Glazing contractors set heavy insulating panes in shopfronts and facades, often where a crane can't reach. They need a self-propelled vacuum glazing robot that one operator walks behind. It grips a pane from a rack or trestle, carries it across the site, and offers it up to the frame under power. The wall below the opening is often right in front of the machine.

The robot works outdoors, in rain and dust, and on finished floors. It travels between storeys in goods hoists and passes site doorways; the gripper may be partly dismantled for that. A pane must not fall if power or one vacuum supply fails. We are a specialist maker selling through dealers, who hold few spares and do repairs with ordinary workshop tools.

| Need | Target or limit |
|---|---|
| Yearly volume | 200 |
| Pane, close in / at full reach | 400 kg / 200 kg |
| Pane face ahead of the foremost wheel, 200 kg | at least 1.5 m |
| Height of the pane's centre, 200 kg | at least 3.2 m |
| Tilt travel of the pane | at least 150° |
| Turn in the pane's own plane | full turn, gripped up to 100 mm off centre |
| Swing to each side | at least 75° |
| Fine sideways adjustment, machine standing | at least ±40 mm |
| Smallest pane | 1,200 x 900 mm |
| Machine mass | at most 1,200 kg |
| Clear doorway | 1,000 mm |
| Pane weight at which it would tip, level floor | at least 1.25 times rated |
| Floor out of level, any rated load | 1° |
| Vacuum holding | EN 13155, building site |
| Running time at 300 W average | 6 h |
| Weather | rain, outdoor storage |
| Factory cost / dealer's selling price | €15,000 / €35,000 |

**Design reasoning**

**What the pane does to the machine**

Two loads govern: 400 kg close in and 200 kg far out. With the boom level, the pane's face stands 1,165 mm ahead of the front axle close in and 1,915 mm at full reach. That tips with 400 x 9.81 x 1.165 = 4.6 kN m and 200 x 9.81 x 1.915 = 3.8 kN m. The head's own weight adds to both.

**Keeping the rear wheel down**

Front feet 0.35 m ahead of the axle could replace ballast, but they work only while standing, and the pane is also carried. I use ballast behind: twenty 20 mm plates of 13 kg, 259 kg in all, centred 1.48 m behind the axle. They give 3.8 kN m and hang beside a narrow spine, inside the doorway width.

Twelve longer plates, reaching forward over the deck, would weigh 263 kg but centre at 1.34 m. That costs (259 x 1.48 - 263 x 1.34) x 9.81 / 1.52 = 200 N at the rear wheel: at full reach 939 N would be left, and the controls' limit of 900 N would act at about 0.3° of pitch. Two more such plates would cure that, but take the machine to 1,239 kg. Weight so far back has its price in sideways stability: up to 0.4° with a stabiliser folded and 1° with both out. By estimate 5° and 9.5° are left.

A boom of fixed length would hold 400 kg 750 mm further out. That adds 2.9 kN m, or 203 kg of ballast, and takes 1,193 kg to 1,396 kg. The mass limit rules it out, so the boom telescopes by 750 mm.

Two hand-folded stabilisers guard against sideways tipping. The controls read a load cell above the rear wheel; below 900 N they bar travel and any move that would tip the machine further.

**One driven wheel**

Two driven front wheels would grip where the pane presses. They need a second geared motor and its control, on an axle that must also slide sideways. The cost aim decides for one bought 1.2 kW drive wheel at the rear, steered by the tiller. The price is weak grip and braking when a pane unloads that wheel.

At its 300 N m peak the wheel pushes 2,400 N. At the lower bush, 398 mm up, the hollow 50 mm stem bears 82 MPa, and 84 MPa in the relief at its shoulder, notch not counted; fatigue there and at the flange's weld is still to be worked out. Its bushes take no thrust, so the wheel's load passes through the cell, less 465 N for the steering unit's own weight and, under drive, some friction.

**Boom and side shift**

The inner boom is an 80 x 150 x 6 box in a 100 x 180 x 6 one, on nylon pads. Close in, the pane puts 400 x 9.81 x 1.31 = 5.1 kN m on it at the mouth's roller: 54 MPa. The head's weight adds to that, most at full reach; the whole sum, welds included, must be done before release.

For fine side adjustment the whole chassis slides ±50 mm along its 50 mm chromed axle. A slide at the head would add mass at the worst place. With the shift at its end, 57% of 15.6 kN rests on one wheel; whether finished floors take that unmarked is to be tested. The axle's 30 mm journal sees 143 MPa at its shoulder, which is drawn sharp: it needs a radius, and a fatigue sum with the notch.

**Tilting 168° with one cylinder**

At the ends of 150°, a cylinder on a single crank keeps at best cos 75° = 26% of its lever. On a 115 mm crank, 80 kN then gives 2.4 kN m, but with the boom lowered the head and its pane ask at least 3.3 at the upper end. A rocker and arched link reach 168° with that same crank.

The link may carry about 78 kN at the end of travel (an estimate). Two 40 x 15 bushes then see 65 MPa; greased bronze takes 25 to 35. Wider bushes would widen the whole nose, so these are hardened 100Cr6 on hardened pins.

**What each axis needs and gets**

| Axis | Needs | Has |
|---|---|---|
| Travel | 0.03 x 15.6 kN x 0.125 m = 59 N m, plus 34 on a 1° slope | 100 N m |
| Side shift | 0.2 x 15.6 kN = 3.1 kN in the bushes, plus tyre scrub | 14 kN |
| Lift, at -25° | 9.4 kN m for the pane, about 15 with the arm | 50 kN x 0.376 m = 18.8 kN m |
| Telescope, at 60° | about 4 kN with 200 kg, plus pad friction | 20 kN |
| Tilt | about 3.7 kN m, head level; 1.9 at the lower end, boom at 60° | 8 kN m in mid-range; 2.3 at that end |
| Swing | 400 x 9.81 x 0.425 = 1,670 N m, head vertical and swung 90° | 820 N m, so the controls bar steep poses |
| Rotation | 400 x 9.81 x 0.1 = 392 N m | 600 N m |

Swing and rotation use our own pinions with bought slewing rings and double-worm gearmotors, which lock themselves. At 820 N m the swing's teeth push 6.4 kN; a bronze bush beside the pinion supports the shaft, so that the force doesn't hang on the reducer alone.

**Holding the glass**

Four 300 mm cups seal on a 292 mm circle. At -60 kPa and a friction of 0.5 they hold 4 x 0.067 x 60,000 x 0.5 = 8.0 kN, 2.05 times 400 kg. Two circuits each feed two opposite cups, with their own pump, tank, non-return valve and latching valve. Without power the valves stay as set; how long the tanks then hold is to be tested. On one circuit a 400 kg pane may slip, until the cups added below are in. Holders and uprights slide to other holes for small panes.

**Making 200 a year**

Castings would need a pattern for each shape. Laser-cut plate and sawn tube need none, and serve the cost aim.

| Pieces | Material | Process and its demands |
|---|---|---|
| Chassis, boom and head plates | S355 | laser, weld; pin holes reamed in line afterwards |
| Ring seats | S355 | milled after welding, with stock left and clamping holes |
| Booms, cup frame, sleeves | S355 tube | saw, drill |
| Ballast and side panels; covers and boxes | S235; DC01 | laser; laser and fold |
| Arched link | 42CrMo4 | laser, weld warm, bore |
| Pins, axle, stem | 42CrMo4 | turn; wearing faces of pins and axle ground |
| Plain bushes, except the link's | phosphor bronze | turn, press |
| Wear pads | PA6 | turn or saw; shims take up tube tolerance |
| Cup lips | silicone | moulded onto aluminium plates; 800 a year earn the one mould |

Bought: four cylinders, three of them with holding valves, 2 kW power pack, valves, pumps, wheels, electronics and two 12 V 100 Ah batteries.

**Hoses that follow the boom**

The tilt hoses and vacuum lines climb the pedestal and run in two 28 mm guide tubes along the boom. The tilt hoses then roll in a free loop as it extends. Vacuum lines coil to the head and pass a rotary union. One 12 mm cable serves the head and unplugs there.

**Building and servicing it**

Weld, coat and bush the chassis; fit axle, wheels, steering, ballast and stabilisers; then lift cylinder, batteries, hydraulics and boxes. Slide the booms together and pin them on. Add head, linkage and cup frame, and close the hood last. Pins come out after one cap and screw. Ordinary tools do for that, but most new bronze bushes are reamed once pressed in, so reamers must come with them. The mouth's side pads adjust from outside.

**Check against the brief**

| Target | Verdict |
|---|---|
| 200 a year | not shown: the processes suit it, and only the cup lip needs a mould, but the hours for each machine must be worked out |
| 400 / 200 kg | drives sized for both, except the swing in steep poses; hydraulics estimated at 14 of 16 MPa at worst; to be tested |
| Reach 1.5 m | met, about 1.7 m |
| Height 3.2 m | met, 3.58 m, with both stabilisers out |
| Tilt 150° | met, 168° |
| Full turn, 100 mm off centre | met; 600 N m allows 153 mm |
| Swing 75° | partly: 88° with the head within about 25° of level; only 10° with a stabiliser folded and the boom above 15°; does the buyer need 75° with a steeper head too, at the price of a swing drive over twice as strong? |
| Side adjustment ±40 mm | met, ±50 mm |
| Smallest pane | met, cups close to 1,060 x 760 mm; the arms behind the pane then stand about 145 mm past each end, and the uprights 50 mm past top and bottom; for deep reveals both must be shorter |
| Mass 1,200 kg | 1,193 kg: 1,173 kg of pieces and an estimated 20 kg of cables, hoses and oil; to be weighed; the added cups make it about 1,209 kg, a miss until 9 kg are saved |
| Doorway 1,000 mm | met, 874 mm with the shift centred and 913 mm at its end, once the uprights are slid off; for goods hoists the folded size must be worked out, and the buyer asked for theirs |
| Tipping 1.25 | about 1.46 at full reach, from an estimated 1,139 N left on the rear wheel; to be tested |
| Floor 1° | met by estimate: at full reach 1° leaves 1,139 - 130 = 1,009 N on the rear wheel, and the controls ask for 900; 400 kg close in leave more, as about 270 kg of boom and head come back by 750 mm; to be tested, and on wet floors subject to the grip below |
| EN 13155 | missed above 200 kg: one circuit alone holds 1.02 times 400 kg, not 2, so heavier upright panes need a sling; four more cups, two to each circuit, must raise that to 2.05, if tests on wet glass bear out the friction of 0.5; they come off for panes up to 200 kg, as full reach can't spare their weight, and close in their weight has to be worked into the head's drives and the tipping sum; at about 16 kg they are also 9 kg more than the mass limit leaves, which must be saved elsewhere |
| 6 h | not shown: 1,800 of 2,400 Wh, but lead-acid gives less in 6 h than in the usual 20, and less still cold or aged; its discharge curves must settle the size; to be tested |
| Rain | seals, glands and closed boom ends; the hood's 104 mm wide slot round the lift cylinder is open and must get a gaiter; to be tested |
| Cost and price | not costed; served by the single drive wheel, cut plate and bought units; prices and wages must be added up before release |

Two weak spots remain. Only the rear wheel brakes, so permitted slopes shrink as the pane moves out. On a wet slope the machine could slide away with its pane, so the load that the controls demand on that wheel for each degree of slope must follow from its grip, measured on wet floors. One limit serves every pane, so 1° at full reach takes a friction above (1,200 + 400) x 9.81 x sin 1° / (1,139 - 130) = 0.27. The bronze bushes at the tilt and rocker pins may see 42 to 46 MPa at full tilt down, more than greased bronze takes: they must be hardened steel on hardened pins, like the link's.

The model that follows still lacks the added cups, those hardened bushes, the radius at the axle's shoulder, the hood's gaiter and the slope limit for wet floors. All hold up its release, and with the cups it must stay within 1,200 kg.

design.py (build123d, millimetres) builds the pieces and their assembly, and ends with product, the parts list, where each made piece names the folder of its shop programs. Its other words: bodies: what moves as one, the first standing still; joins: how the copies of a body hold; joints: a tree, each at 0 in the pose drawn; stops: copies that meet at the end of a range; loops: pins that close a linkage; couples: gears, screws, belts and cables; rolls: how it runs on the floor; springs: their two ends; cables: drawn only; order: each copy with the way it comes from, and how far; show: about six seconds of the product at work; along: threaded on before the wire is fixed; yearly: how many are made in a year; spec: the ratings, loads, sizes and flows of such a product; drives: what moves each axis; tools: tool points with their payload; tolerances: datums, sizes and fits that matter, by piece. Part 1 of 5:

FILE: design.py
"""Self-propelled vacuum glazing robot, 400 kg, with four cups, powered swing and powered rotation."""

from functools import cache
from math import acos, asin, atan2, ceil, copysign, cos, degrees, dist, floor, hypot, radians, sin, tan

from build123d import *


# x runs forward from the steering axis, y to the left, z up. Side plates are drawn in (x, z).
# A corner of an outline is (x, y), (x, y, radius), or ((x, y), radius) for a round end about a centre.

# ---- Stock, fits and threads
sheet, panel_t, plate_t, cheek_t, front_t, slab_t, heavy_t = 2, 4, 10, 12, 15, 20, 25
lead_in = 0.8
bush_press, plug_press, ring_press, running, end_play = 0.08, 0.08, 0.02, 0.06, 0.5
pitch_of = {3: 0.5, 4: 0.7, 5: 0.8, 6: 1, 8: 1.25, 10: 1.5, 12: 1.75, 16: 2, 20: 2.5}
fine_pitch = {12: 1, 18: 1, 42: 2}
clear = {3: 3.4, 4: 4.5, 5: 5.5, 6: 6.6, 8: 9, 10: 11, 12: 13.5, 16: 17.5}
clinch = {4: (5.4, 7.9, 2), 6: (8.7, 11, 4)}  # self-clinching nuts: hole, body, height
port_d, port_pitch, port_depth, port_boss = 13.157, 1.337, 11, (22, 66)  # G1/4 to ISO 228
pivot_d, pin_d, link_pin_d, peg_d = 40, 30, 40, 12
pin_head, link_pin_head, pin_relief = (50, 5), (50, 3), 0.75
pin_flat, pin_keeper, keeper_play = 4, (30, 10, 4), 0.5  # a flat on each pin's head lies against a welded bar
pin_nipple, grease_bore, grease_hole = (8, 1, 8), 7, 4  # thread, pitch, depth; the way along a pin, and across it
cap_d, small_cap_d, small_cap_t = 52, 38, 2
# The link pins swing in between the nose plates: nipple and screw lie flush, and 2.3 stay free with all play taken up
nipple_recess, link_cap_t, link_screw, link_screw_head, link_pin_mouth = (14, 3), 3, (5, 12), 11.2, 6
pivot_bush, pin_bush = (pivot_d, 48, 40), (pin_d, 38, 30)  # bore, outside, length
link_bush = (link_pin_d + 0.1, 46, front_t)  # hardened, so not reamed: its bore has room to close as it is pressed in
nipple_d, thrust_t, thrust_room = 6, 1.5, 2
long_boss, short_boss, pivot_boss = (56, 98), (50, 78), (70, 99)  # outside, length

# ---- Chassis
body_half, spine_half, deck_top, body_front = 315, 48, 205, 1270
deck_rear, deck_shoulder = 315, 480
rail = (40, 60, 5, 10)  # box sections: width, height, wall, corner
tail_end, tail_bottom, tail_top = -145, 385, 572
pivot = (137, 1332)
pedestal_rear, pedestal_front = ((214, 582), (72, 1290)), ((342, 775), (265, 1230))  # ends of the two webs
spine = [(335, deck_top), (body_front, deck_top), (body_front, 290), (720, 470, 200), (456, 495, 20), (411, 738, 10), (350, 770, 20), (272, 1235, 80),
         (pivot, 85), (205, tail_top), (tail_end, tail_top), (tail_end, tail_bottom), (245, tail_bottom, 240)]
lift_foot = (665, 265)
ballast = [(tail_end - 30, tail_bottom - 1, 5), (250, tail_bottom - 1, 5), (250, tail_top + plate_t, 5), (tail_end - 30, tail_top + plate_t, 5)]  # short and far back, where each kilogram holds most
ballast_bars, ballast_count, ballast_draw = [(-96, 482), (218, 482)], 10, 3  # the bars end short, so that the caps clamp the stack
ballast_half = spine_half + ballast_count * slab_t
bulkhead_foot, bulkhead_lean, bulkhead_length, cable_hole = 491, 10.5, 592, (62, 480, 76)  # the hole: across, up, diameter
nose_top, nose_half = 428, 275
hose_window, cross_hole = (565, 96, 58), (242, 880, 36)  # in the pedestal: up its back, length, width; x, z, diameter
shift_hose_hole = (150, 370, 50)  # y, z, diameter
hood_centre, hood_r, hood_bevel, hood_angles = (340, -950), 1745, 50, (1.2, 33.2)
hood_half = body_half - hood_bevel * sin(radians(45))
skirt_top, skirt_bottom, panel_r = hood_r - hood_bevel * sin(radians(45)), 1672, 1700
hood_screw_r, hood_screw_angles = 1683, (2.5, 32)
hood_slot = (104, 13.2)  # width, angle of its end
shelf_screws, valve_screw, buffer_screw = [(654, 484), (746, 484)], (592, 616), (801, 326)

# ---- Front axle and side shift
axle, axle_d, shift = (1520, 200), 50, 50
horn_out = 270
horn = [(body_front + front_t, 160), (axle, 68), (1595, 363, 10), (1530, nose_top, 10), (body_front + front_t, nose_top)]
axle_housing, axle_bush, wiper_width = (80, 60), (axle_d, 58, 20), 7  # two bushes a side, grease between them, a wiper at each end
axle_play, arm_play = 0.3, 0.1  # the laden axle slopes 0.15 over a pair of bushes, and chrome and pressing take 0.1
shift_at, shift_flange, shift_screws, arm_y = (1440, 310), (80, 15), 58, 60
axle_cover = [(1287, 430), (1540, 430), (1610, 360), (1610, 228)]
cover_screws = (1320, 1500)
tyre_d, tyre_width, track_half, rim_d, treads = 400, 90, 375, 226, 30
wheel_bearing, bearing_in, bearing_out = (30, 62, 16), 332, 380  # 6206; at full shift the hub clears the cover, and the wiper stays on the chrome
hub_d, hub_flange, hub_face, stud_circle, studs = 80, (140, 12), 372, 110, 6
rim_disc, axle_half, rim_window = 6, 426, (83, 22)  # the rim's valve hole: radius, diameter

# ---- Stabilisers
leg_pivot, leg_z, leg_swing = (1115, 362), 155, 120
leg_tube, leg_length, leg_tail, lock_r = (60, 50, 4, 8), 585, 32, 52
lug_r, lug_half, lug_base = 70, 100, 77
peg_r, peg_length = 54, 100
peg_lead = degrees(asin((leg_tube[0] + peg_d) / 2 / peg_r))
peg_angles = (-peg_lead, leg_swing + peg_lead)
socket_size, socket_bottom, socket_height = 60, 145, 55  # it starts 15 above the tube's underside, to leave the castor room
castor_d, castor_height, castor_trail, castor_bore = 100, 125, 25, 15
jack_screw, jack_nut = (20, 120), 18  # sets the castor on a floor from 18 above to 12 below the tyres' own
leg_switch, leg_switch_at, leg_switch_gap, switch_lead = (12, 40), (58, 140), 2, (250, 10)  # size; radius and angle on the lug; height and hole in the panel

# ---- Steering and tiller
drive_d, drive_width, drive_top, drive_circle = 250, 80, 305, 110
flange_t, flange_r, flange_relief, stop_r, stop_d = 15, 94, 70, 84, 25
steering_tube, tube_bore = (74, 375, 582), 44  # outside, bottom, top
# The stem turns and slides in two bushes, which take no thrust; the wheel's load goes through a thrust bearing and the load cell alone
lower_bush, upper_bush, stem_seals = (50, 65, 30), (40, 52, 25), (8, 7)  # bore, outside, length; widths of the lower and the upper seal
stem_play = 0.15  # these two bushes are not reamed, and close by 0.06 as they are pressed in
stem_shoulder, stem_relief, thrust_bearing = 494, 1, (40, 60, 13)  # 51108
load_cell, cell_play, lead_room, cell_lead, cell_outlet = (42, 61.8, 15), 0.4, (58, 25), (24.5, 15), 12  # its lead rises beside the stem: radius, height
stem_top, stem_neck, stem_bore, stem_float, dog_z, dog_point, tube_nipple_z = 655, 33, 22, 1, 628, (8.5, 6), 440
tiller_boss = (70, steering_tube[2] + stem_float)  # outside, bottom
tiller_hinge, tiller_slope, tiller_knee, tiller_top, tiller_fold = (-22, 722), 133, 242, 1385, 50
tiller_d, tiller_wall, tiller_bend = 42, 3, 90
tiller_hub, hub_span, ear_t = 45, (-23, 50), 8
friction_washer, disc_springs, tiller_pin, tiller_pin_r = (44, 16.5, 1.5), (31.5, 16.3, 5.5), (12, 60), 34

# ---- Control boxes
box_at, box_size, box_depth, lid_lip = (216, 976), (292, 304), 190, 20
box_screws = [(185, 860), (300, 860), (130, 1095), (265, 1095)]
grommet_x, grommet_z, grommet_d = (-40, 40), 70, 50
board_size, board_at, board_t, standoff_h = (184, 120), (0, 20), 2, 10
board_holes = [(-86, -54), (-86, 54), (86, -54), (86, 54), (-12, -54), (-24, 36)]
stop_button, main_switch, aerial_at = (86, 62), (-10, 110), (-100, 82)
gauges, key_at, inlet_at, alarm_at = [(105, 50), (105, 122)], (35, 130), (-40, 130), (42, 55)
remote_size, remote_at, remote_magnet = (140, 62, 28), (-60, 55), (40, 8)
head_outlet, sensor_outlet = (90, 140), (110, 35)
head_gland, sensor_gland = (20, 24, 12), (16, 20, 8)  # thread, across flats, cable
contactor_at, contactor_feet, unit_standoff = (-90, -95), 40, (7.1, 4, 6)
receiver_at, driver_at, receiver_feet = (0, 62), (0, -32), 72
terminal_y = 52  # the terminal blocks stand along the lower and the upper edge of the board
lower_terminals, upper_terminals = {"supply": -64, "stop": -36, "alarm": 10, "right pump": 43, "left pump": 65}, {"receiver": -50.5, "right valve": 2.25, "left valve": 50}
earth_at, gasket_width, gasket_t = (100, -120), 12, 3
data_plate, data_plate_at = (126, 70, 1), [(-81, 78), (81, 78)]

# ---- Under the hood
battery, battery_at, strap_width, strap_foot = (330, 175, 220), (695, 198.5), 40, 28
battery_posts, battery_stop, strap_pad, pad_squeeze = (135, 62, 16), (250, 15, 15), (180, 5), 0.8
controller_at, controller_feet = (165, 400), 82  # across and up the rear bulkhead
shelf_size, shelf_top, shelf_lip, shelf_t = (320, 210), 507, 40, 3
pump_y, pump_feet, tank_y, tank_feet = 55, 75, 150, 135
pump_port, check_valve_length = (32, 98), 34  # along the shelf and above it, on pump and tank
pack_at, pack_feet = (1077, -150), 41
valves_at, valves_feet = (1000, 150), 70
charger_at, charger_feet = (1195, 150), 80
chassis_level_at = (540, 0)

# ---- Boom, in (along, across) from its pivot
boom_angle, boom_range = 29, (-25, 60)
boom_axis, outer_tube, inner_tube = 200, (100, 180, 6, 12), (80, 150, 6, 12)
outer_span, inner_span, inner_mitre = (-79, 1205), (65, 1540), 34
tail_mitre = 20  # the tail is cut on the slant, and passes the upright tiller by a finger's 25 mm
boom_half = outer_tube[0] / 2
boom_top = boom_axis + outer_tube[1] / 2
reach_in, reach_out = 110, 640
lift_eye, reach_foot, reach_eye, roller_at, hoist_bar = (464, -25), (142, 44), (1418, 44), (1240, 97), (462, 336)
heel = [((0, 0), 124), (190, -28, 30), (183, 135, 20), (115, 225, 20), (-95, 225, 10), (-124, 145, 60)]
lift_lug = [(lift_eye, 37), (607, 121, 30), (602, 245, 30), (hoist_bar, 42), (405, 300, 40)]
collar = [(roller_at, 30), (1270, boom_top + cheek_t, 5), (1195, boom_top + cheek_t, 5), (1195, 125, 15)]
button_at, button_d, button_length, button_boss = [(1162, 157), (1162, 243)], 42, 27, (56, 15)  # nylon screws M42 x 2 that guide the mouth
spanner_holes = (6, 6, 12)  # diameter, depth, from the centre
rear_pad_at, pad_d, spigot_d, pad_play = 100, 56, 20, 0.3
shim_t = 1.5  # under each fixed pad; picked from 0.5 to 3 once the two tubes are measured
front_pad, front_pad_at, pad_screws = (60, 56, 7), 1165, 15
guide_d, guide_wall, guide_y, guide_span, guide_clips = 28, 1.5, 80, (75, 1232), (205, 1100)
drain_r, nose_drain, nose_end_gap = 12, (1560, 8), 0.3  # the notch in the tail's plate; along the inner boom, diameter
boom_level_at = (30, 140)  # on the left heel plate
guide_ferrule = (33, 70)  # outside, length; one on each end of a hose guide
hose_loop = (1600, 365)  # bend and upper leg of the tilt hoses' loop, which rolls through the telescope's whole stroke

# ---- Nose and tilt linkage
tilt_pin, rocker_pin, rocker_top, tilt_foot = (1913, 67), (1652, 108), (1670, 400), (998, 372)
tilt_range = (-93, 75)  # the cylinder's stroke ends before the head meets the boom or the link, at any swing and rotation
nose = [(tilt_pin, 47), (1464, 409, 60), (909, 406, 6), (912, 327, 6), (1440, 337, 15), (1469, 319, 10), (1479, 114, 60), (1515, 6, 60)]
packer = [(reach_eye, 30), (1520, 40, 60), (1585, 125, 10), (1492, 263, 10), (1440, 263, 10), (1440, 110, 30)]
tail_web = ((925, 335), (925, 398))
ball_eye, ball = (45, 22), (53, 28)  # the tilt rod's eye: radius, width; its bearing, GE40ES to ISO 12240-1: sphere, width
link_gap, link_rise, link_depth, fork_gap = ball[1] + 1, 80, 68, 60.8

# ---- Cylinders: bore, barrel, rod, barrel length
lift_cylinder, reach_cylinder, tilt_cylinder, shift_cylinder = (63, 73, 35, 786), (50, 60, 30, 1005), (80, 92, 40, 450), (40, 50, 22, 200)
piston, cylinder_floor, eye_r = 35, 40, 28
holding_valve = (100, 60, 45)
lift_valve_at, reach_valve_at, tilt_valve_at = 350, 535, 100

# ---- Head, in (ahead, up) from the tilt pin
head_angle, link_eye = 4, (30, 111)
throat, jaw_nose, swing_face = 105, 188, 62
jaw_z, jaw_span, jaw_bolts, jaw_sleeve = -68, (60, 355), (105, 160), 22  # the screws' heads stay outside the nose plates at full tilt down
swing_x, swing_plate_top, swing_plate_r = 320, 2, 122
ring_face = 485
gear_module, pinion_teeth, gear_width, backlash, tooth_shift = 3, 14, 30, 0.5, 0.3
shaft_d, shaft_shoulder, sleeve_outside = 25, (34, 31), 40  # the hollow shaft of an NMRV050; the shoulder: diameter, length
pinion_bush = (shaft_shoulder[0], 42, 24)  # takes the tooth force off the reducer
key_size, key_depth, keyway_at = (8, 7, 56), 4, 42  # DIN 6885 A
# Slewing rings: bore, raceway, outside, height, inner bolt circle, outer bolt circle, teeth
swing_ring, turn_ring = (90, 161, 232, 60, 120, 196, 86), (130, 209, 300, 58, 168, 270, 110)
swing_bolts, turn_bolts = 8, 12
# The four ring seats are milled after welding, flat to 0.1, and masked from the powder: diameter, depth
carrier_seat, swing_seat, ring_seat, frame_seat = (swing_ring[1] + 2, 2), (256, heavy_t - slab_t), (turn_ring[1] + 2, front_t - cheek_t), (turn_ring[2] + 2, 2)
swing_clamps, frame_clamps = [(130, -100), (130, 100)], [(i * 245, j * 50) for i in (-1, 1) for j in (-1, 1)]  # holes that hold the weldment on the mill
cheek = [((0, 0), 42), (-22, -104, 25), (160, -104, 30), (jaw_nose, -70, 8), (jaw_nose, -36, 5), (throat, -36, 10), (throat, 8, 15), (jaw_nose, 22, 8),
         (jaw_nose, swing_face - carrier_seat[1]), (throat, swing_face - carrier_seat[1]), (throat, 104, 8), (link_eye, link_depth / 2)]
swing_range, swing_stop, swing_stop_y = 90, (50, 25, 50), 100  # two blocks under the swing plate meet the jaw
swing_dowel = (8, 30)  # two centre the ring on the king pin
swing_sensor, sensor_magnet, sensor_gap = 18, (16, 3), 2
junction_at, junction_feet, level_at, level_feet = (0, 103), 38, (100, 0), 28  # on the ring carrier, from the swing axis
swing_guard_r, turn_guard_r, guard_t, guard_height = 134, 170, 3, 46
pinion_guard = (130, 24, 49, 20)  # width, leg toward the ring, depth, bend radius
reducer, reducer_holes, worm_offset = (144, 120, 85), [(-40, -40), (-40, 40), (64, -40), (64, 40)], 50  # NMRV050
reducer_tab = (278, 184)
union_screws, bar_screws, hose_holes = 62, 28, [(45, -22), (45, 22)]

# ---- Cup frame, in (along the arms, across, ahead) from the ring's face
frame_tube, upright_tube = (60, 60, 4, 8), (50, 50, 4, 8)
arm_sleeve, cup_sleeve = (70, 70, 4, 8), (60, 60, 4, 8)
frame_half, gusset_tip, frame_bore = 210, 312, 224
arm_tip, arm_holes, sleeve_span = 740, (350, 90, 5), (595, 735)  # holes: first, pitch, count
upright_half, cup_holes, lock_hole = 495, (230, 100, 3), 9
cup_x, cup_y, cup_d = 650, 430, 300
holder_length, holder_bar, cup_travel = 80, 30, 20
stem_screw, stem_head, stem_bush = (16, 80, 12, 18), (24, 11), (16.2, 22, 36)  # ISO 7379: shoulder, its length, thread, its length
stem_washer = (20, 13, 2)  # ISO 7092 M12: spreads the shoulder's load, and centres the spring
spring_size = (25, 2, stem_screw[1] + stem_washer[2] - stem_bush[2], 64)  # outside, wire, fitted, free
cup_hub, cup_flange, cup_port, valve_turn = (170, 28), (224, 8), 72, 50
outlet_y, bar_spacer, bar_t = 55, (20, 32), 6

# ---- Worked out
deck_bottom = deck_top - slab_t
rail_z = deck_bottom - rail[1] / 2
ear_gap = tiller_hub + 2 * friction_washer[2]
web_width = 2 * (spine_half - plate_t)
boom_grip = outer_tube[0] + 2 * cheek_t
link_grip = fork_gap + 2 * cheek_t
link_pin_grip = link_grip + 0.8  # room for the scatter of two plates and a sawn sleeve
pinion_tip = gear_module * (pinion_teeth + 2 + 2 * tooth_shift)
swing_centres = gear_module * (swing_ring[6] + pinion_teeth) / 2
turn_centres = gear_module * (turn_ring[6] + pinion_teeth) / 2
sleeve_play = (arm_sleeve[0] - frame_tube[0]) / 2 - arm_sleeve[2]  # the knobs draw each sleeve over by so much
carrier_t = heavy_t - carrier_seat[1]
frame_back = turn_ring[3] - frame_seat[1] + cheek_t
frame_mid = frame_back + frame_tube[1] / 2
upright_mid = frame_mid + (arm_sleeve[1] + upright_tube[1]) / 2
cup_back = upright_mid + cup_sleeve[1] / 2 - sleeve_play + cup_travel  # pressed home, the cup's plate lies on its sleeve
holder_back = cup_back - stem_washer[2] - stem_screw[1]
holder_screws = (cup_sleeve[0] + holder_bar) / 2


def turned(point, angle, about=(0, 0)):
    """A point of a link that is turned by angle and has its origin at about."""
    c, s = cos(radians(angle)), sin(radians(angle))
    return (about[0] + c * point[0] - s * point[1], about[1] + s * point[0] + c * point[1])


def heading(a, b):
    return degrees(atan2(b[1] - a[1], b[0] - a[0]))


def on_hood(radius, angle):
    return turned((0, radius), -angle, hood_centre)


def feet(centre, half):
    return [(centre[0] - half, centre[1]), (centre[0] + half, centre[1])]


def bolt_circle(diameter, count, start=0):
    return [turned((diameter / 2, 0), start + 360 * k / count) for k in range(count)]


link_end = turned(link_eye, head_angle - boom_angle, tilt_pin)
link_length = dist(rocker_top, link_end)


def tilt_length(tilt):
    """The tilt cylinder from pin to pin, through the four-bar."""
    end, arm = turned(link_eye, head_angle - boom_angle + tilt, tilt_pin), dist(rocker_pin, rocker_top)
    span = dist(rocker_pin, end)
    angle = heading(rocker_pin, end) + degrees(acos((arm**2 + span**2 - link_length**2) / (2 * arm * span)))
    return dist(tilt_foot, turned((arm, 0), angle, rocker_pin))


def lift_length(angle):
    return dist(lift_foot, turned(lift_eye, angle, pivot))


# Closed and open lengths of what extends
lift_ends = (floor(lift_length(boom_range[0])) - 2, ceil(lift_length(boom_range[1])) + 2)
tilt_ends = (floor(tilt_length(tilt_range[1])), ceil(tilt_length(tilt_range[0])))
reach_ends = (dist(reach_foot, reach_eye) - reach_in, dist(reach_foot, reach_eye) + reach_out)
shift_ends = (horn_out - slab_t + arm_y - shift, horn_out - slab_t + arm_y + shift)


# ---------------------------------------------------------------- Sketches and features
BASE = (Align.CENTER, Align.CENTER, Align.MIN)
HANG = (Align.CENTER, Align.CENTER, Align.MAX)


def outline(corners, plane=Plane.XY):
    """A flat face of straights and tangent arcs through corners."""
    ends = [isinstance(c[0], tuple) for c in corners]
    spots = [Vector(*c[0]) if end else Vector(c[0], c[1]) for c, end in zip(corners, ends)]
    sense = copysign(1, sum(a.cross(b).Z for a, b in zip(spots, spots[1:] + spots[:1])) + 1e-6)
    rounds = []
    for k, corner in enumerate(corners):
        if ends[k]:
            rounds.append((spots[k], sense * corner[1]))
        elif len(corner) == 2:
            rounds.append((spots[k], 0))
        else:
            back, on = ((spots[j % len(spots)] - spots[k]).normalized() for j in (k - 1, k + 1))
            centre = spots[k] + (back + on).normalized() * (corner[2] / sin(radians(back.get_angle(on) / 2)))
            rounds.append((centre, copysign(corner[2], on.cross(back).Z)))
    lines = []
    for (a, ra), (b, rb) in zip(rounds, rounds[1:] + rounds[:1]):
        normal = (b - a).normalized().rotate(Axis.Z, degrees(acos((rb - ra) / (b - a).length)))
        lines.append((a - normal * ra, b - normal * rb))
    with BuildSketch(plane) as face:
        with BuildLine():
            for (a, b), (c, _) in zip(lines, lines[1:] + lines[:1]):
                Line(a, b)
                if (c - b).length > 1e-6:
                    TangentArc(b, c, tangent=b - a)
        make_face()
    return face.sketch


def bent(points, thickness, radius, plane=Plane.XZ):
    """The section of bent sheet that lies to the left of a run of points; radius is the inside one."""
    spots = [Vector(*p) for p in points]
    normals = [(b - a).normalized().rotate(Axis.Z, 90) for a, b in zip(spots, spots[1:])]
    near, far = [], []
    for p, before, after in zip(spots, normals[:1] + normals, normals + normals[-1:]):
        q, turn = p + (before + after) * (thickness / (1 + before.dot(after))), before.cross(after).Z
        radii = [(), ()] if abs(turn) < 1e-9 else [(radius + thickness * (turn > 0),), (radius + thickness * (turn < 0),)]
        near.append((p.X, p.Y, *radii[0]))
        far.append((q.X, q.Y, *radii[1]))
    return outline(near + far[::-1], plane)


def box_section(size, start=0):
    """A hollow section across x."""
    width, height, wall, corner = size
    with BuildSketch(Plane.YZ.offset(start)) as face:
        RectangleRounded(width, height, corner)
        RectangleRounded(width - 2 * wall, height - 2 * wall, corner - wall, mode=Mode.SUBTRACT)
    return face.sketch


def half_section(points):
    """The (radius, z) section of a round piece."""
    return outline(points, Plane.XZ)


def ring_section(bore, outside, length, edge=lead_in):
    a, b = bore / 2, outside / 2
    return [(a + edge, 0), (b - edge, 0), (b, edge), (b, length - edge), (b - edge, length), (a + edge, length), (a, length - edge), (a, edge)]


def bush_section(size):
    return ring_section(size[0], size[1] + bush_press, size[2])


def gear_outline(teeth, start, shift, phase=0):
    """Involute teeth of 20 degrees with a profile shift, the first one centred on phase."""
    pitch_r = gear_module * teeth / 2
    base_r, root_r, tip_r = pitch_r * cos(radians(20)), pitch_r + (shift - 1.25) * gear_module, pitch_r + (shift + 1) * gear_module
    involute = lambda r: tan(acos(base_r / r)) - acos(base_r / r)
    half = lambda r: 90 / teeth + degrees(involute(pitch_r) - involute(max(r, base_r)) + (shift * gear_module * tan(radians(20)) - backlash / 4) / pitch_r)
    low = max(base_r, root_r)
    radii = [low + (tip_r - low) * f for f in (0, 0.12, 0.35, 0.65, 1)]
    with BuildSketch(Plane.XY.offset(start)) as face:
        with BuildLine():
            for k in range(teeth):
                spot = lambda r, hand, step=0: turned((r, 0), phase + 360 * (k + step) / teeth + hand * half(r))
                for hand in (-1, 1):
                    Spline([spot(r, hand) for r in radii])
                    if low > root_r:
                        Line(spot(root_r, hand), spot(low, hand))
                RadiusArc(spot(tip_r, -1), spot(tip_r, 1), -tip_r)
                RadiusArc(spot(root_r, 1), spot(root_r, -1, 1), -root_r)
        make_face()
    return face.sketch


@cache
def port(d, depth, core, bottom):
    """A thread down from z = 0, in a drilled hole that goes on to bottom and ends in the drill's point."""
    with BuildPart() as hole:
        revolve(half_section([(0, 0), (d / 2, 0), (d / 2, -depth), (core / 2, -depth), (core / 2, -bottom), (0, -bottom - core / 2 * tan(radians(31)))]), Axis.Z)
    return hole.part


def tapped(d, depth):
    """A blind thread, with its tap drill two pitches deeper."""
    return port(d, depth, round(d - pitch_of[d], 1), depth + 2 * pitch_of[d])


def flat_bar(length, width, thickness):
    with BuildPart() as bar:
        Box(length, width, thickness, align=(Align.MIN, Align.CENTER, Align.MIN))
    return bar.part


def bush(size):
    """Drawn as it runs: the bore is reamed to size once it is pressed in"""
    with BuildPart() as piece:
        revolve(half_section(bush_section(size)), Axis.Z)
    return piece.part


def nipple_seat(size):
    return Pos(size[0] / 2, 0, size[1] / 2) * Rot(0, 90, 0)


def boss(size, bore, greased=False):
    with BuildPart() as piece:
        revolve(half_section(ring_section(bore, *size)), Axis.Z)
        if greased:
            with Locations(nipple_seat(size)):
                Hole(nipple_d / 2, size[0] / 2)
    return piece.part


def pin_section(d, grip, head):
    r, length = (d - running) / 2, grip + end_play
    return [(0, -head[1]), (head[0] / 2 - 1, -head[1]), (head[0] / 2, 1 - head[1]), (head[0] / 2, 0), (r, 0), (r, length - 1.5), (r - 1, length), (0, length)]


def pin(d, grip, head=pin_head, thread=(10, 20), greased=(), flush=False):
    """A headed pin; a flat keeps it from turning, and a cap and a screw keep it in. greased: where grease comes out, from its middle."""
    with BuildPart() as piece:
        revolve(half_section(pin_section(d, grip, head)), Axis.Z)
        with Locations((0, 0, pin_relief)):  # run-out for the grinding wheel
            Torus((d - running) / 2, pin_relief, mode=Mode.SUBTRACT)
        with Locations((head[0] / 2 - pin_flat, 0, 0)):
            Box(2 * pin_flat, head[0], 2 * head[1], align=(Align.MIN, Align.CENTER, Align.CENTER), mode=Mode.SUBTRACT)
        with Locations((0, 0, grip + end_play)):
            add(tapped(*thread), mode=Mode.SUBTRACT)
            if flush:
                Cone(0, link_pin_mouth / 2, link_pin_mouth / 2, align=HANG, mode=Mode.SUBTRACT)
        if flush:
            with Locations((0, 0, -head[1])):
                Cylinder(nipple_recess[0] / 2, nipple_recess[1], align=BASE, mode=Mode.SUBTRACT)
        if greased:
            with Locations(Pos(0, 0, nipple_face(head, flush)) * Rot(180, 0, 0)):
                add(port(pin_nipple[0], pin_nipple[2], grease_bore, grease_end(grip, greased) - nipple_face(head, flush)), mode=Mode.SUBTRACT)
            with Locations(*[Pos(d / 2, 0, grip / 2 + z) * Rot(0, 90, 0) for z in greased]):
                Hole(grease_hole / 2, d / 2)
    return piece.part


def nipple_face(head, flush):
    return nipple_recess[1] * flush - head[1]


def grease_end(grip, greased):
    return grip / 2 + max(greased) + grease_hole


@cache
def make_pin_keeper():
    length, width, thickness = pin_keeper
    with BuildPart() as bar:
        Box(width, length, thickness, align=(Align.MIN, Align.CENTER, Align.MAX))
    return bar.part


def washer(outside, bore, thickness):
    with BuildPart() as piece:
        Cylinder(outside / 2, thickness, align=BASE)
        Hole(bore / 2)
    return piece.part


# ---------------------------------------------------------------- Chassis
@cache
def make_deck():
    rear_half = body_half - (deck_shoulder - deck_rear)
    with BuildPart() as deck:
        extrude(outline([(deck_rear, -rear_half, 10), (deck_shoulder, -body_half, 10), (body_front, -body_half), (body_front, body_half),
                         (deck_shoulder, body_half, 10), (deck_rear, rear_half, 10)]), slab_t)
        with Locations(*strap_screws, *charger_screws):
            Hole(8 / 2)
        with Locations(*pack_screws, *valves_screws):
            Hole(clear[10] / 2)
        with Locations(*[(x, y, slab_t) for x, y in feet(chassis_level_at, level_feet)]):
            add(tapped(4, 8), mode=Mode.SUBTRACT)
    return deck.part


rail_corner = (deck_shoulder + rail[0] / 2 * tan(radians(22.5)), body_half - rail[0] / 2)
rear_rail_length = 220


def mitred_rail(length):
    with BuildPart() as tube:
        extrude(box_section(rail, -rail[0]), length + rail[0])
        split(bisect_by=Plane.YZ.rotated((0, 0, 22.5)))
    return tube.part


@cache
def make_side_rail():
    return mitred_rail(body_front - rail_corner[0])


@cache
def make_rear_rail():
    return mitred_rail(rear_rail_length)


@cache
def make_spine_plate():
    with BuildPart() as plate:
        extrude(outline(spine), plate_t)
        with Locations(pivot):
            Hole((pivot_boss[0] + 0.4) / 2)
        with Locations(lift_foot):
            Hole(pin_d / 2)
        with Locations(*ballast_bars):
            Hole((pin_d + 0.4) / 2)
        with Locations(*box_screws):
            Hole(8 / 2)
        with Locations(cross_hole[:2]):
            Hole(cross_hole[2] / 2)
    return plate.part


@cache
def make_pedestal_back():
    with BuildPart() as web:
        add(flat_bar(round(dist(*pedestal_rear)), web_width, plate_t))
        with BuildSketch():
            with Locations((hose_window[0], 0)):
                SlotOverall(*hose_window[1:])
        extrude(amount=plate_t, mode=Mode.SUBTRACT)
    return web.part


@cache
def make_pedestal_front():
    return flat_bar(round(dist(*pedestal_front)), web_width, plate_t)


@cache
def make_tail_end():
    return flat_bar(tail_top - tail_bottom, web_width, plate_t)


def tail_cap(front):
    return outline([(tail_end, -spine_half), (front, -spine_half), (front, spine_half), (tail_end, spine_half)])


@cache
def make_tail_top():
    with BuildPart() as plate:
        extrude(tail_cap(200), plate_t)
        Hole((steering_tube[0] + 0.4) / 2)
    return plate.part


@cache
def make_tail_bottom():
    with BuildPart() as plate:
        extrude(tail_cap(90), plate_t)
        Hole((steering_tube[0] + 0.4) / 2)
        with Locations((-stop_r, 0)):
            Hole((stop_d + 0.4) / 2)
    return plate.part


stop_span = (drive_top + 3, tail_bottom + 5)


@cache
def make_steering_stop():
    with BuildPart() as peg:
        Cylinder(stop_d / 2, stop_span[1] - stop_span[0], align=BASE)
    return peg.part


@cache
def make_stop_peg():
    with BuildPart() as peg:
        Cylinder(peg_d / 2, peg_length, align=BASE)
    return peg.part


@cache
def make_pivot_boss():
    return boss(pivot_boss, pivot_bush[1], greased=True)


@cache
def make_ballast_bar():
    with BuildPart() as bar:
        Cylinder(pin_d / 2, 2 * (ballast_half - ballast_draw))
        with Locations(Pos(0, 0, ballast_half - ballast_draw), Pos(0, 0, ballast_draw - ballast_half) * Rot(180, 0, 0)):
            add(tapped(10, 20), mode=Mode.SUBTRACT)
    return bar.part


@cache
def make_ballast_plate():
    with BuildPart() as plate:
        extrude(outline(ballast), slab_t)
        with Locations(*ballast_bars):
            Hole((pin_d + 1) / 2)
    return plate.part


@cache
def make_rear_bulkhead():
    width, bevel = body_half - panel_t - spine_half, 36
    with BuildPart() as plate:
        extrude(outline([(0, 0), (width, 0), (width, bulkhead_length - bevel), (width - bevel, bulkhead_length), (8, bulkhead_length), (0, bulkhead_length - 8)]), panel_t)
        with Locations(cable_hole[:2]):
            Hole(cable_hole[2] / 2)
        with Locations(*[(controller_at[0], controller_at[1] + s * controller_feet) for s in (-1, 1)]):
            Hole(4 / 2)
    return plate.part


@cache
def make_front_bulkhead():
    bottom = deck_bottom - rail[1]
    with BuildPart() as plate:
        extrude(outline([(-body_half, bottom, 5), (body_half, bottom, 5), (body_half, nose_top), (-body_half, nose_top)]), front_t)
        with Locations(shift_hose_hole[:2]):
            Hole(shift_hose_hole[2] / 2)
    return plate.part


@cache
def make_side_panel():
    notch = (leg_pivot[0] - lug_half - 1, leg_pivot[0] + lug_half + 1, deck_top + plate_t + 1)
    top = deck_top + bulkhead_length
    with BuildPart() as panel:
        extrude(outline([(bulkhead_foot, deck_top), (notch[0], deck_top), (notch[0], notch[2]), (notch[1], notch[2]), (notch[1], deck_top), (body_front, deck_top),
                         (body_front, top), (bulkhead_foot - bulkhead_length * tan(radians(bulkhead_lean)), top)]), panel_t)
        with Locations(hood_centre):
            Cylinder(panel_r, panel_t, align=BASE, mode=Mode.INTERSECT)
        with Locations(*[on_hood(hood_screw_r, a) for a in hood_screw_angles]):
            Hole(clinch[6][0] / 2)
        with Locations(*shelf_screws, valve_screw, buffer_screw):
            Hole(clear[6] / 2)
        with Locations(switch_hole):
            Hole(switch_lead[1] / 2)
    return panel.part


# The hood's pieces are drawn about the centre of its arc, with z across the robot.
def hood_sector(inner, outer, end=hood_angles[1]):
    first, last = 90 - hood_angles[0], 90 - end
    with BuildSketch() as face:
        with BuildLine():
            arcs = [CenterArc((0, 0), r, last, first - last) for r in (inner, outer)]
            Line(arcs[0] @ 0, arcs[1] @ 0)
            Line(arcs[0] @ 1, arcs[1] @ 1)
        make_face()
    return face.sketch


@cache
def make_hood_top():
    with BuildPart() as top:
        extrude(hood_sector(hood_r, hood_r + sheet), hood_half, both=True)
        with Locations(Rot(0, 0, -hood_slot[1])):  # open to the rear, so that the hood comes off past the cylinder
            Box(hood_r, 2 * hood_r + 20, hood_slot[0], align=(Align.MAX, Align.CENTER, Align.CENTER), mode=Mode.SUBTRACT)
    return top.part


bevel_r = (hood_r + skirt_top) / 2 + sheet / 2 * sin(radians(45))
bevel_y = (hood_half + body_half) / 2 + sheet / 2 * sin(radians(45))


@cache
def make_hood_bevel():
    with BuildPart() as strip:
        with BuildSketch(Plane.XZ):
            with Locations((bevel_r, 0)):
                Rectangle(hood_bevel, sheet, rotation=-45)
        revolve(axis=Axis.Z, revolution_arc=hood_angles[1] - hood_angles[0])
    return strip.part


hood_knee = turned((0, skirt_top), -hood_angles[1])


@cache
def make_hood_skirt():
    with BuildPart() as skirt:
        extrude(hood_sector(skirt_bottom, skirt_top, hood_angles[1] + 2), sheet)
        split(bisect_by=Plane.YZ.offset(hood_knee[0]), keep=Keep.BOTTOM)
        with Locations(*[turned((0, hood_screw_r), -a) for a in hood_screw_angles]):
            Hole(clear[6] / 2)
    return skirt.part


@cache
def make_hood_end():
    brow = Plane((*turned((0, hood_r), -hood_angles[1]), 0), x_dir=(0, 0, 1), z_dir=(*turned((-1, 0), -hood_angles[1]), 0))
    drop = body_half - hood_half - 4
    with BuildPart() as plate:
        extrude(bent([(brow.origin.X, brow.origin.Y), hood_knee, (hood_knee[0], nose_top + 4 - hood_centre[1])], sheet, sheet, Plane.XY), body_half, both=True)
        for s in (-1, 1):
            extrude(outline([(s * hood_half, 0), (s * body_half, 0), (s * body_half, drop)], brow), 2 * sheet, both=True, mode=Mode.SUBTRACT)
    return plate.part


strap_screws = [(battery_at[0] + e * (battery[0] / 2 + sheet + strap_foot / 2 + 2), s * battery_at[1]) for s in (-1, 1) for e in (-1, 1)]
pack_screws = [(pack_at[0], pack_at[1] + s * pack_feet) for s in (-1, 1)]
valves_screws = [(valves_at[0] + s * valves_feet, valves_at[1]) for s in (-1, 1)]
charger_screws = [(charger_at[0], charger_at[1] + s * charger_feet) for s in (-1, 1)]


@cache
def make_battery_strap():
    half, foot, top = battery[0] / 2 + strap_pad[1] - pad_squeeze, battery[0] / 2 + 2 * sheet + strap_foot, battery[2] + strap_pad[1] - pad_squeeze
    with BuildPart() as strap:
        extrude(bent([(-foot, 0), (-half, 0), (-half, top), (half, top), (half, 0), (foot, 0)], sheet, sheet), strap_width / 2, both=True)
        with Locations(*[(x - battery_at[0], 0) for x, _ in strap_screws[:2]]):
            Hole(clear[8] / 2)
    return strap.part


@cache
def make_strap_pad():
    return flat_bar(strap_pad[0], strap_width, strap_pad[1])


@cache
def make_battery_stop():
    return flat_bar(*battery_stop)


shelf_x = sum(x for x, _ in shelf_screws) / 2
pump_screws = [(s * pump_feet, pump_y) for s in (-1, 1)]
tank_screws = [(s * tank_feet, tank_y) for s in (-1, 1)]


@cache
def make_pump_shelf():
    with BuildPart() as shelf:
        extrude(bent([(shelf_size[1], 0), (0, 0), (0, -shelf_lip)], shelf_t, shelf_t, Plane.YZ), shelf_size[0] / 2, both=True)
        with Locations(*pump_screws, *tank_screws):
            Hole(clinch[6][0] / 2)
        with Locations(*[Pos(x - shelf_x, 0, z - shelf_top) * Rot(90, 0, 0) for x, z in shelf_screws]):
            Hole(clinch[6][0] / 2, 2 * shelf_t)
    return shelf.part


# ---------------------------------------------------------------- Front axle
shift_bolts = [(shift_at[0] + i * shift_screws / 2, shift_at[1] + j * shift_screws / 2) for i in (-1, 1) for j in (-1, 1)]


@cache
def make_axle_horn():
    with BuildPart() as plate:
        extrude(outline(horn), slab_t)
        with Locations(axle):
            Hole((axle_housing[0] + 0.4) / 2)
        with Locations(*shift_bolts):
            Hole(8 / 2)
        with Locations(*[Pos(x, nose_top, slab_t / 2) * Rot(-90, 0, 0) for x in cover_screws]):
            add(tapped(6, 12), mode=Mode.SUBTRACT)
    return plate.part


@cache
def make_axle_housing():
    return boss(axle_housing, axle_bush[1], greased=True)


@cache
def make_axle_bush():
    return bush(axle_bush)


arm_screw_seat, axle_body = 42, axle_d - axle_play


def axle_section():
    r, seat, thread = axle_body / 2, wheel_bearing[0] / 2, 20 / 2
    end = bearing_out + wheel_bearing[2] - 1
    half = [(r, bearing_in - 7), (18, bearing_in), (seat, bearing_in), (seat, end - 1), (seat - 1, end), (thread, end), (thread, axle_half - 1.5), (thread - 1.5, axle_half), (0, axle_half)]
    return [(r, -z) for r, z in half[::-1]] + half


@cache
def make_front_axle():
    with BuildPart() as bar:
        revolve(half_section(axle_section()), Axis.Z)
        with Locations(Pos(axle_body / 2, 0, -arm_y - heavy_t / 2) * Rot(0, 90, 0)):
            add(tapped(10, 22), mode=Mode.SUBTRACT)
    return bar.part


@cache
def make_axle_arm():
    """Ties the axle to the shift cylinder's rod, and keeps it from turning"""
    eye = (shift_at[0] - axle[0], shift_at[1] - axle[1])
    with BuildPart() as arm:
        extrude(outline([(arm_screw_seat, -42, 20), (arm_screw_seat, 35, 20), (eye, 24), (-42, -42, 35)]), heavy_t)
        Hole((axle_body + arm_play) / 2)
        with Locations(eye):
            Hole(clear[16] / 2)
        with Locations(Pos(arm_screw_seat, 0, heavy_t / 2) * Rot(0, 90, 0)):
            Hole(clear[10] / 2, arm_screw_seat)
    return arm.part


@cache
def make_axle_cover():
    (rear, top), (brow, _), (front, knee), (_, bottom) = axle_cover
    flat_half, bend = nose_half - 2 * sheet, 2 * sheet
    with BuildPart() as cover:
        extrude(bent(axle_cover[::-1], sheet, sheet), flat_half, both=True)
        extrude(bent([(nose_half, top - 10), (nose_half, top), (-nose_half, top), (-nose_half, top - 10)], sheet, sheet, Plane.YZ.offset(rear)), brow - bend - rear, dir=(1, 0, 0))
        for y in (-nose_half, nose_half - sheet):
            extrude(outline([(rear, top - 7), (brow + 6, top - 7), (front, knee - 1), (front, bottom, 10), (rear, bottom)], Plane.XZ.offset(-y)), sheet, dir=(0, 1, 0))
        with Locations(*[(x, s * (horn_out - slab_t / 2), top) for x in cover_screws for s in (-1, 1)]):
            Hole(clear[6] / 2, bend)
    return cover.part


def hub_section():
    seat, web = (wheel_bearing[1] - ring_press) / 2, 27
    first, last = bearing_in - 2, bearing_out + wheel_bearing[2] + 2
    r, flange, back = hub_d / 2, hub_flange[0] / 2, hub_face - hub_flange[1]
    return [(seat + 1, first), (r - 1, first), (r, first + 1), (r, back), (flange - 1, back), (flange, back + 1), (flange, hub_face - 1), (flange - 1, hub_face), (r, hub_face),
            (r, last - 1), (r - 1, last), (seat + 1, last), (seat, last - 1), (seat, bearing_out), (web, bearing_out), (web, bearing_in + wheel_bearing[2]),
            (seat, bearing_in + wheel_bearing[2]), (seat, first + 1)]


@cache
def make_wheel_hub():
    with BuildPart() as hub:
        revolve(half_section(hub_section()), Axis.Z)
        with PolarLocations(stud_circle / 2, studs):
            Hole(10 / 2, 2 * hub_face)
    return hub.part


bearing_spacer = (38, bearing_out - bearing_in - wheel_bearing[2])


@cache
def make_bearing_spacer():
    return boss(bearing_spacer, wheel_bearing[0] + 0.2)


# ---------------------------------------------------------------- Stabilisers
switch_spot = turned((-leg_switch_at[0], 0), leg_switch_at[1])  # the leg lies under it only when it is right out
switch_hole = (round(leg_pivot[0] + switch_spot[0]), switch_lead[0])


@cache
def make_leg_lug():
    with BuildPart() as lug:
        extrude(outline([((0, 0), lug_r), (lug_half, lug_base - 35, 15), (lug_half, lug_base, 5), (-lug_half, lug_base, 5), (-lug_half, lug_base - 35, 15)]), plate_t)
        Hole(pin_d / 2)
        with Locations(turned((-lock_r, 0), 0), turned((-lock_r, 0), leg_swing)):
            Hole((peg_d + 0.5) / 2)
        with Locations(*[turned((-peg_r, 0), a) for a in peg_angles]):
            Hole((peg_d + 0.2) / 2)
        with Locations(switch_spot):
            Hole(leg_switch[0] / 2)
    return lug.part


@cache
def make_leg_tube():
    with BuildPart() as tube:
        extrude(box_section(leg_tube, -leg_length), leg_length + leg_tail)
        Hole((short_boss[0] + 0.2) / 2)
        with Locations((-lock_r, 0)):
            Hole((peg_d + 0.5) / 2)
    return tube.part


@cache
def make_short_boss():
    return boss(short_boss, pin_bush[1])


@cache
def make_castor_socket():
    """The castor is stowed on top. For work it is slid underneath with 20 to spare; its screw goes in from above, winds it onto the floor, and is locked by the nut."""
    with BuildPart() as block:
        Box(socket_size, socket_size, socket_height, align=BASE)
        Hole(jack_screw[0] / 2)
    return block.part


# ---------------------------------------------------------------- Steering and tiller
stem_journals = (lower_bush[0] - stem_play, upper_bush[0] - stem_play)
cell_z = stem_shoulder + thrust_bearing[2]
cell_ledge = cell_z + load_cell[2]
cell_outlet_z = cell_ledge + lead_room[1] / 2
bush_floors = (steering_tube[1] + stem_seals[0] + lower_bush[2], steering_tube[2] - stem_seals[1] - upper_bush[2])
tube_nipple = Pos(steering_tube[0] / 2, 0, tube_nipple_z) * Rot(0, 90, 0)


def steering_tube_section():
    (outside, bottom, top), (low, high), roof = steering_tube, bush_floors, cell_ledge + lead_room[1]
    r, lower, upper, web, room, cell = (d / 2 for d in (outside, lower_bush[1], upper_bush[1], tube_bore, lead_room[0], load_cell[1] + cell_play))
    return [(lower + 1, bottom), (r - 1, bottom), (r, bottom + 1), (r, top - 1), (r - 1, top), (upper + 1, top), (upper, top - 1), (upper, high), (web, high), (web, roof),
            (room, roof), (room, cell_ledge), (cell, cell_ledge), (cell, low), (lower, low), (lower, bottom + 1)]


@cache
def make_steering_tube():
    """The cell's lead is threaded out through the upper hole first, and drawn in as the cell goes up; the hole is then filled with sealant."""
    with BuildPart() as tube:
        revolve(half_section(steering_tube_section()), Axis.Z)
        with Locations(Pos(steering_tube[0] / 2, 0, cell_outlet_z) * Rot(0, 90, 0)):
            Hole(cell_outlet / 2, steering_tube[0] / 4)
        with Locations(tube_nipple):
            Hole(nipple_d / 2, steering_tube[0] / 4)
    return tube.part


@cache
def make_lower_steering_bush():
    return bush(lower_bush)


@cache
def make_upper_steering_bush():
    return bush(upper_bush)


def stem_section():
    bore, neck_start = stem_bore / 2, tiller_boss[1]
    lower, upper, neck = (d / 2 for d in (*stem_journals, stem_neck - running))
    return [(bore, drive_top), (lower - 1, drive_top), (lower, drive_top + 1), (lower, stem_shoulder - 1.5), (lower - 0.8, stem_shoulder), (upper, stem_shoulder),
            (upper, neck_start - 1), (upper - 0.6, neck_start), (neck, neck_start), (neck, stem_top - 1), (neck - 1, stem_top), (bore, stem_top)]


@cache
def make_steering_stem():
    """Hollow, for the drive unit's three leads. At the drive's peak it bears 82 MPa in the lower bush, where it is plain, and 84 in the shoulder's relief"""
    with BuildPart() as stem:
        revolve(half_section(stem_section()), Axis.Z)
        with Locations((0, 0, stem_shoulder + stem_relief)):
            Torus(stem_journals[1] / 2, stem_relief, mode=Mode.SUBTRACT)
        with Locations(Pos(0, 0, dog_z) * Rot(90, 0, 0)):
            Hole((dog_point[0] + 0.1) / 2, stem_neck)
    return stem.part


@cache
def make_steering_flange():
    """Its rim is cut back behind, and the two steps meet the stop at full lock."""
    with BuildPart() as flange:
        with BuildSketch():
            Circle(flange_r)
            with Locations((stop_d / 2, 0)):
                Rectangle(2 * flange_r, 2 * flange_r, align=(Align.MAX, Align.CENTER), mode=Mode.SUBTRACT)
            Circle(flange_relief)
        extrude(amount=flange_t)
        Hole((lower_bush[0] + 0.2) / 2)
        with PolarLocations(drive_circle / 2, 4, 45):
            Hole(clear[10] / 2)
    return flange.part


def tiller_boss_section():
    return [(r, tiller_boss[1] + z) for r, z in ring_section(stem_neck, tiller_boss[0], stem_top - tiller_boss[1])]


@cache
def make_tiller_boss():
    """Seats on the stem's upper shoulder, clear of the tube: it roofs the seal and keeps the stem in, and cannot preload the cell."""
    with BuildPart() as piece:
        revolve(half_section(tiller_boss_section()), Axis.Z)
        with Locations(Pos(0, 0, dog_z) * Rot(90, 0, 0)):
            Hole(12 / 2)
    return piece.part

@cache
def make_tiller_ear():
    """The tiller's pin runs in the curved slot, whose ends are its stops"""
    play, lobe = 0.4, tiller_pin[0] / 2 + 10
    lobes = [(turned((tiller_pin_r, 0), tiller_slope + k * tiller_fold / 2, tiller_hinge), lobe) for k in range(3)]
    spare = degrees(play / 2 / tiller_pin_r)
    with BuildPart() as ear:
        extrude(outline([(-24, stem_top), (15, stem_top), (15, stem_top + 35, 20), (tiller_hinge, 26), *lobes]), ear_t)
        with Locations(tiller_hinge):
            Hole(16.2 / 2)
        with BuildSketch():
            with BuildLine(mode=Mode.PRIVATE):
                run = CenterArc(tiller_hinge, tiller_pin_r, tiller_slope + spare, tiller_fold - 2 * spare)
            SlotArc(run, tiller_pin[0] + play)
        extrude(amount=ear_t, mode=Mode.SUBTRACT)
    return ear.part


# The tiller is drawn about its hinge, with its lower leg along x and its back toward +z.
tiller_bend_angle = tiller_slope - 90
tiller_rise = tiller_top - turned((tiller_knee, 0), tiller_slope, tiller_hinge)[1]
tiller_outlet, outlet_d, head_screw = 95, 16, 22  # the cable leaves this far above the hinge


@cache
def make_tiller_tube():
    top = turned((tiller_rise, 0), -tiller_bend_angle, (tiller_knee, 0))
    screw = turned((tiller_rise - head_screw, 0), -tiller_bend_angle, (tiller_knee, 0))
    with BuildPart() as tube:
        with BuildLine(Plane.XZ) as path:
            FilletPolyline((hub_span[1], 0), (tiller_knee, 0), top, radius=tiller_bend)
        with BuildSketch(Plane.YZ.offset(hub_span[1])):
            Circle(tiller_d / 2)
            Circle(tiller_d / 2 - tiller_wall, mode=Mode.SUBTRACT)
        sweep(path=path.line)
        with Locations(Pos(screw[0], 0, screw[1]) * Rot(90, 0, 0)):
            Hole(clear[8] / 2, tiller_d)
        with Locations((tiller_outlet, 0, -tiller_d / 2)):
            Hole(outlet_d / 2, tiller_d / 4)
    return tube.part


@cache
def make_tiller_hub():
    with BuildPart() as hub:
        with Locations((hub_span[0], 0, 0)):
            Box(hub_span[1] - hub_span[0], tiller_hub, tiller_hub, align=(Align.MIN, Align.CENTER, Align.CENTER))
        with Locations(Rot(90, 0, 0)):
            Hole(16.2 / 2, tiller_hub)
        with Locations(Pos(tiller_pin_r, 0, 0) * Rot(90, 0, 0)):
            Hole((tiller_pin[0] - ring_press) / 2, tiller_hub)
    return hub.part


@cache
def make_friction_washer():
    return washer(*friction_washer)


# ---------------------------------------------------------------- Control boxes: back on z = 0, y up
def tray(width, height, depth):
    """The corner seams are filled with sealant after coating"""
    bend, gap = 2 * sheet, sheet + 0.3
    with BuildPart() as box:
        for span, across, plane in ((width, height, Plane.XZ), (height, width, Plane.YZ)):
            section = [(-span / 2, depth), (-span / 2, 0), (span / 2, 0), (span / 2, depth)]
            extrude(bent(section, sheet, sheet, plane), across / 2 - bend, both=True)
            with BuildSketch(plane):
                with Locations(*[(s * (span - sheet) / 2, bend + 2) for s in (-1, 1)]):
                    Rectangle(sheet, depth - bend - 2, align=(Align.CENTER, Align.MIN))
            extrude(amount=across / 2 - gap, both=True)
    return box.part


def on_wall(wall, along, out):
    """A place on a box's wall with z pointing out of it: +y is the top, -y the bottom, +x and -x the ends."""
    x, y = box_size[0] / 2, box_size[1] / 2
    return {"+y": Pos(along, y, out) * Rot(-90, 0, 0), "-y": Pos(along, -y, out) * Rot(90, 0, 0), "+x": Pos(x, along, out) * Rot(0, 90, 0), "-x": Pos(-x, along, out) * Rot(0, -90, 0)}[wall]


lid_screws = [on_wall(wall, s * 110, box_depth - 10) for wall in ("+y", "-y") for s in (-1, 1)]
grommet_seats = [on_wall("-y", x, grommet_z) for x in grommet_x]
gland_seats = [(on_wall("+y", *head_outlet), head_gland), (on_wall("+y", *sensor_outlet), sensor_gland)]
standoffs = [(board_at[0] + x, board_at[1] + y) for x, y in board_holes]
left_fittings = [on_wall("+y", *aerial_at), *[on_wall("+x", *g) for g in gauges], on_wall("+x", *key_at), on_wall("+x", *inlet_at), on_wall("+x", *alarm_at)]


def control_box(hand):
    with BuildPart() as box:
        add(tray(*box_size, box_depth))
        with Locations(*[(hand * (x - box_at[0]), z - box_at[1]) for x, z in box_screws]):
            Hole(clear[8] / 2, 2 * sheet)
        with Locations((hand * (cross_hole[0] - box_at[0]), cross_hole[1] - box_at[1])):
            Hole(cross_hole[2] / 2, 2 * sheet)
        with Locations(*lid_screws):
            Hole(clinch[4][0] / 2, 2 * sheet)
        with Locations(*grommet_seats):
            Hole(grommet_d / 2, 2 * sheet)
    return box.part


@cache
def make_right_box():
    with BuildPart() as box:
        add(control_box(1))
        with Locations(*standoffs):
            Hole(4.2 / 2, 2 * sheet)
        with Locations(*feet(contactor_at, contactor_feet)):
            Hole(unit_standoff[0] / 2, 2 * sheet)
        with Locations(on_wall("+y", *stop_button), on_wall("-x", *main_switch)):
            Hole(22.5 / 2, 2 * sheet)  # 22 mm control units, IEC 60947-5-1
    return box.part


@cache
def make_left_box():
    with BuildPart() as box:
        add(control_box(-1))
        with Locations(*feet(receiver_at, receiver_feet), *feet(driver_at, receiver_feet)):
            Hole(unit_standoff[0] / 2, 2 * sheet)
        with Locations(earth_at):
            Hole(5 / 2, 2 * sheet)
        with Locations(*left_fittings):
            Hole(12.5 / 2, 2 * sheet)
        for seat, size in gland_seats:
            with Locations(seat):
                Hole((size[0] + 0.5) / 2, 2 * sheet)
    return box.part


lid_play = 0.3


@cache
def make_box_lid():
    half, face = box_size[1] / 2 + lid_play, box_depth + sheet
    with BuildPart() as lid:
        extrude(bent([(-half, face - sheet - lid_lip), (-half, face), (half, face), (half, face - sheet - lid_lip)], sheet, sheet, Plane.YZ), box_size[0] / 2, both=True)
        with Locations(*lid_screws):
            Hole(clear[4] / 2, 2 * sheet)
    return lid.part


@cache
def make_lid_gasket():
    with BuildPart() as gasket:
        with BuildSketch():
            Rectangle(box_size[0], box_size[1] - 1)
            Rectangle(box_size[0] - 2 * gasket_width, box_size[1] - 2 * gasket_width, mode=Mode.SUBTRACT)
        extrude(amount=-gasket_t)
    return gasket.part


@cache
def make_data_plate():
    with BuildPart() as plate:
        with BuildSketch():
            RectangleRounded(*data_plate[:2], 3)
        extrude(amount=data_plate[2])
    return plate.part


@cache
def make_relay_board():
    with BuildPart() as board:
        Box(*board_size, board_t, align=BASE)
        with Locations(*board_holes):
            Hole(3.2 / 2)
    return board.part


# ---------------------------------------------------------------- Pins and bushes
@cache
def make_pivot_pin():
    return pin(pivot_d, boom_grip)


@cache
def make_boom_pin():
    return pin(pin_d, boom_grip, greased=[0])


@cache
def make_short_pin():
    return pin(pin_d, outer_tube[0])


@cache
def make_foot_pin():
    return pin(pin_d, 2 * spine_half, greased=[0])


link_grease = [k * (link_gap + front_t) / 2 for k in (-1, 1)]  # to both bushes


@cache
def make_link_pin():
    return pin(link_pin_d, link_pin_grip, link_pin_head, link_screw, link_grease, flush=True)


@cache
def make_link_cap():
    with BuildPart() as cap:
        Cylinder(link_pin_head[0] / 2, link_cap_t, align=BASE)
        with Locations((0, 0, link_cap_t)):
            CounterSinkHole(clear[link_screw[0]] / 2, link_screw_head / 2, counter_sink_angle=90)
    return cap.part


@cache
def make_pin_cap():
    return washer(cap_d, clear[10], panel_t)


@cache
def make_small_cap():
    return washer(small_cap_d, clear[6], small_cap_t)


@cache
def make_pivot_bush():
    return bush(pivot_bush)


@cache
def make_pin_bush():
    return bush(pin_bush)


@cache
def make_link_bush():
    """Hardened and ground; it runs on the hardened link pin in EP grease with molybdenum disulphide."""
    with BuildPart() as piece:
        revolve(half_section(bush_section(link_bush)), Axis.Z)
    return piece.part


@cache
def make_thrust_washer():
    return washer(short_boss[0], pin_d + 0.5, thrust_t)


@cache
def make_long_boss():
    return boss(long_boss, pin_bush[1])
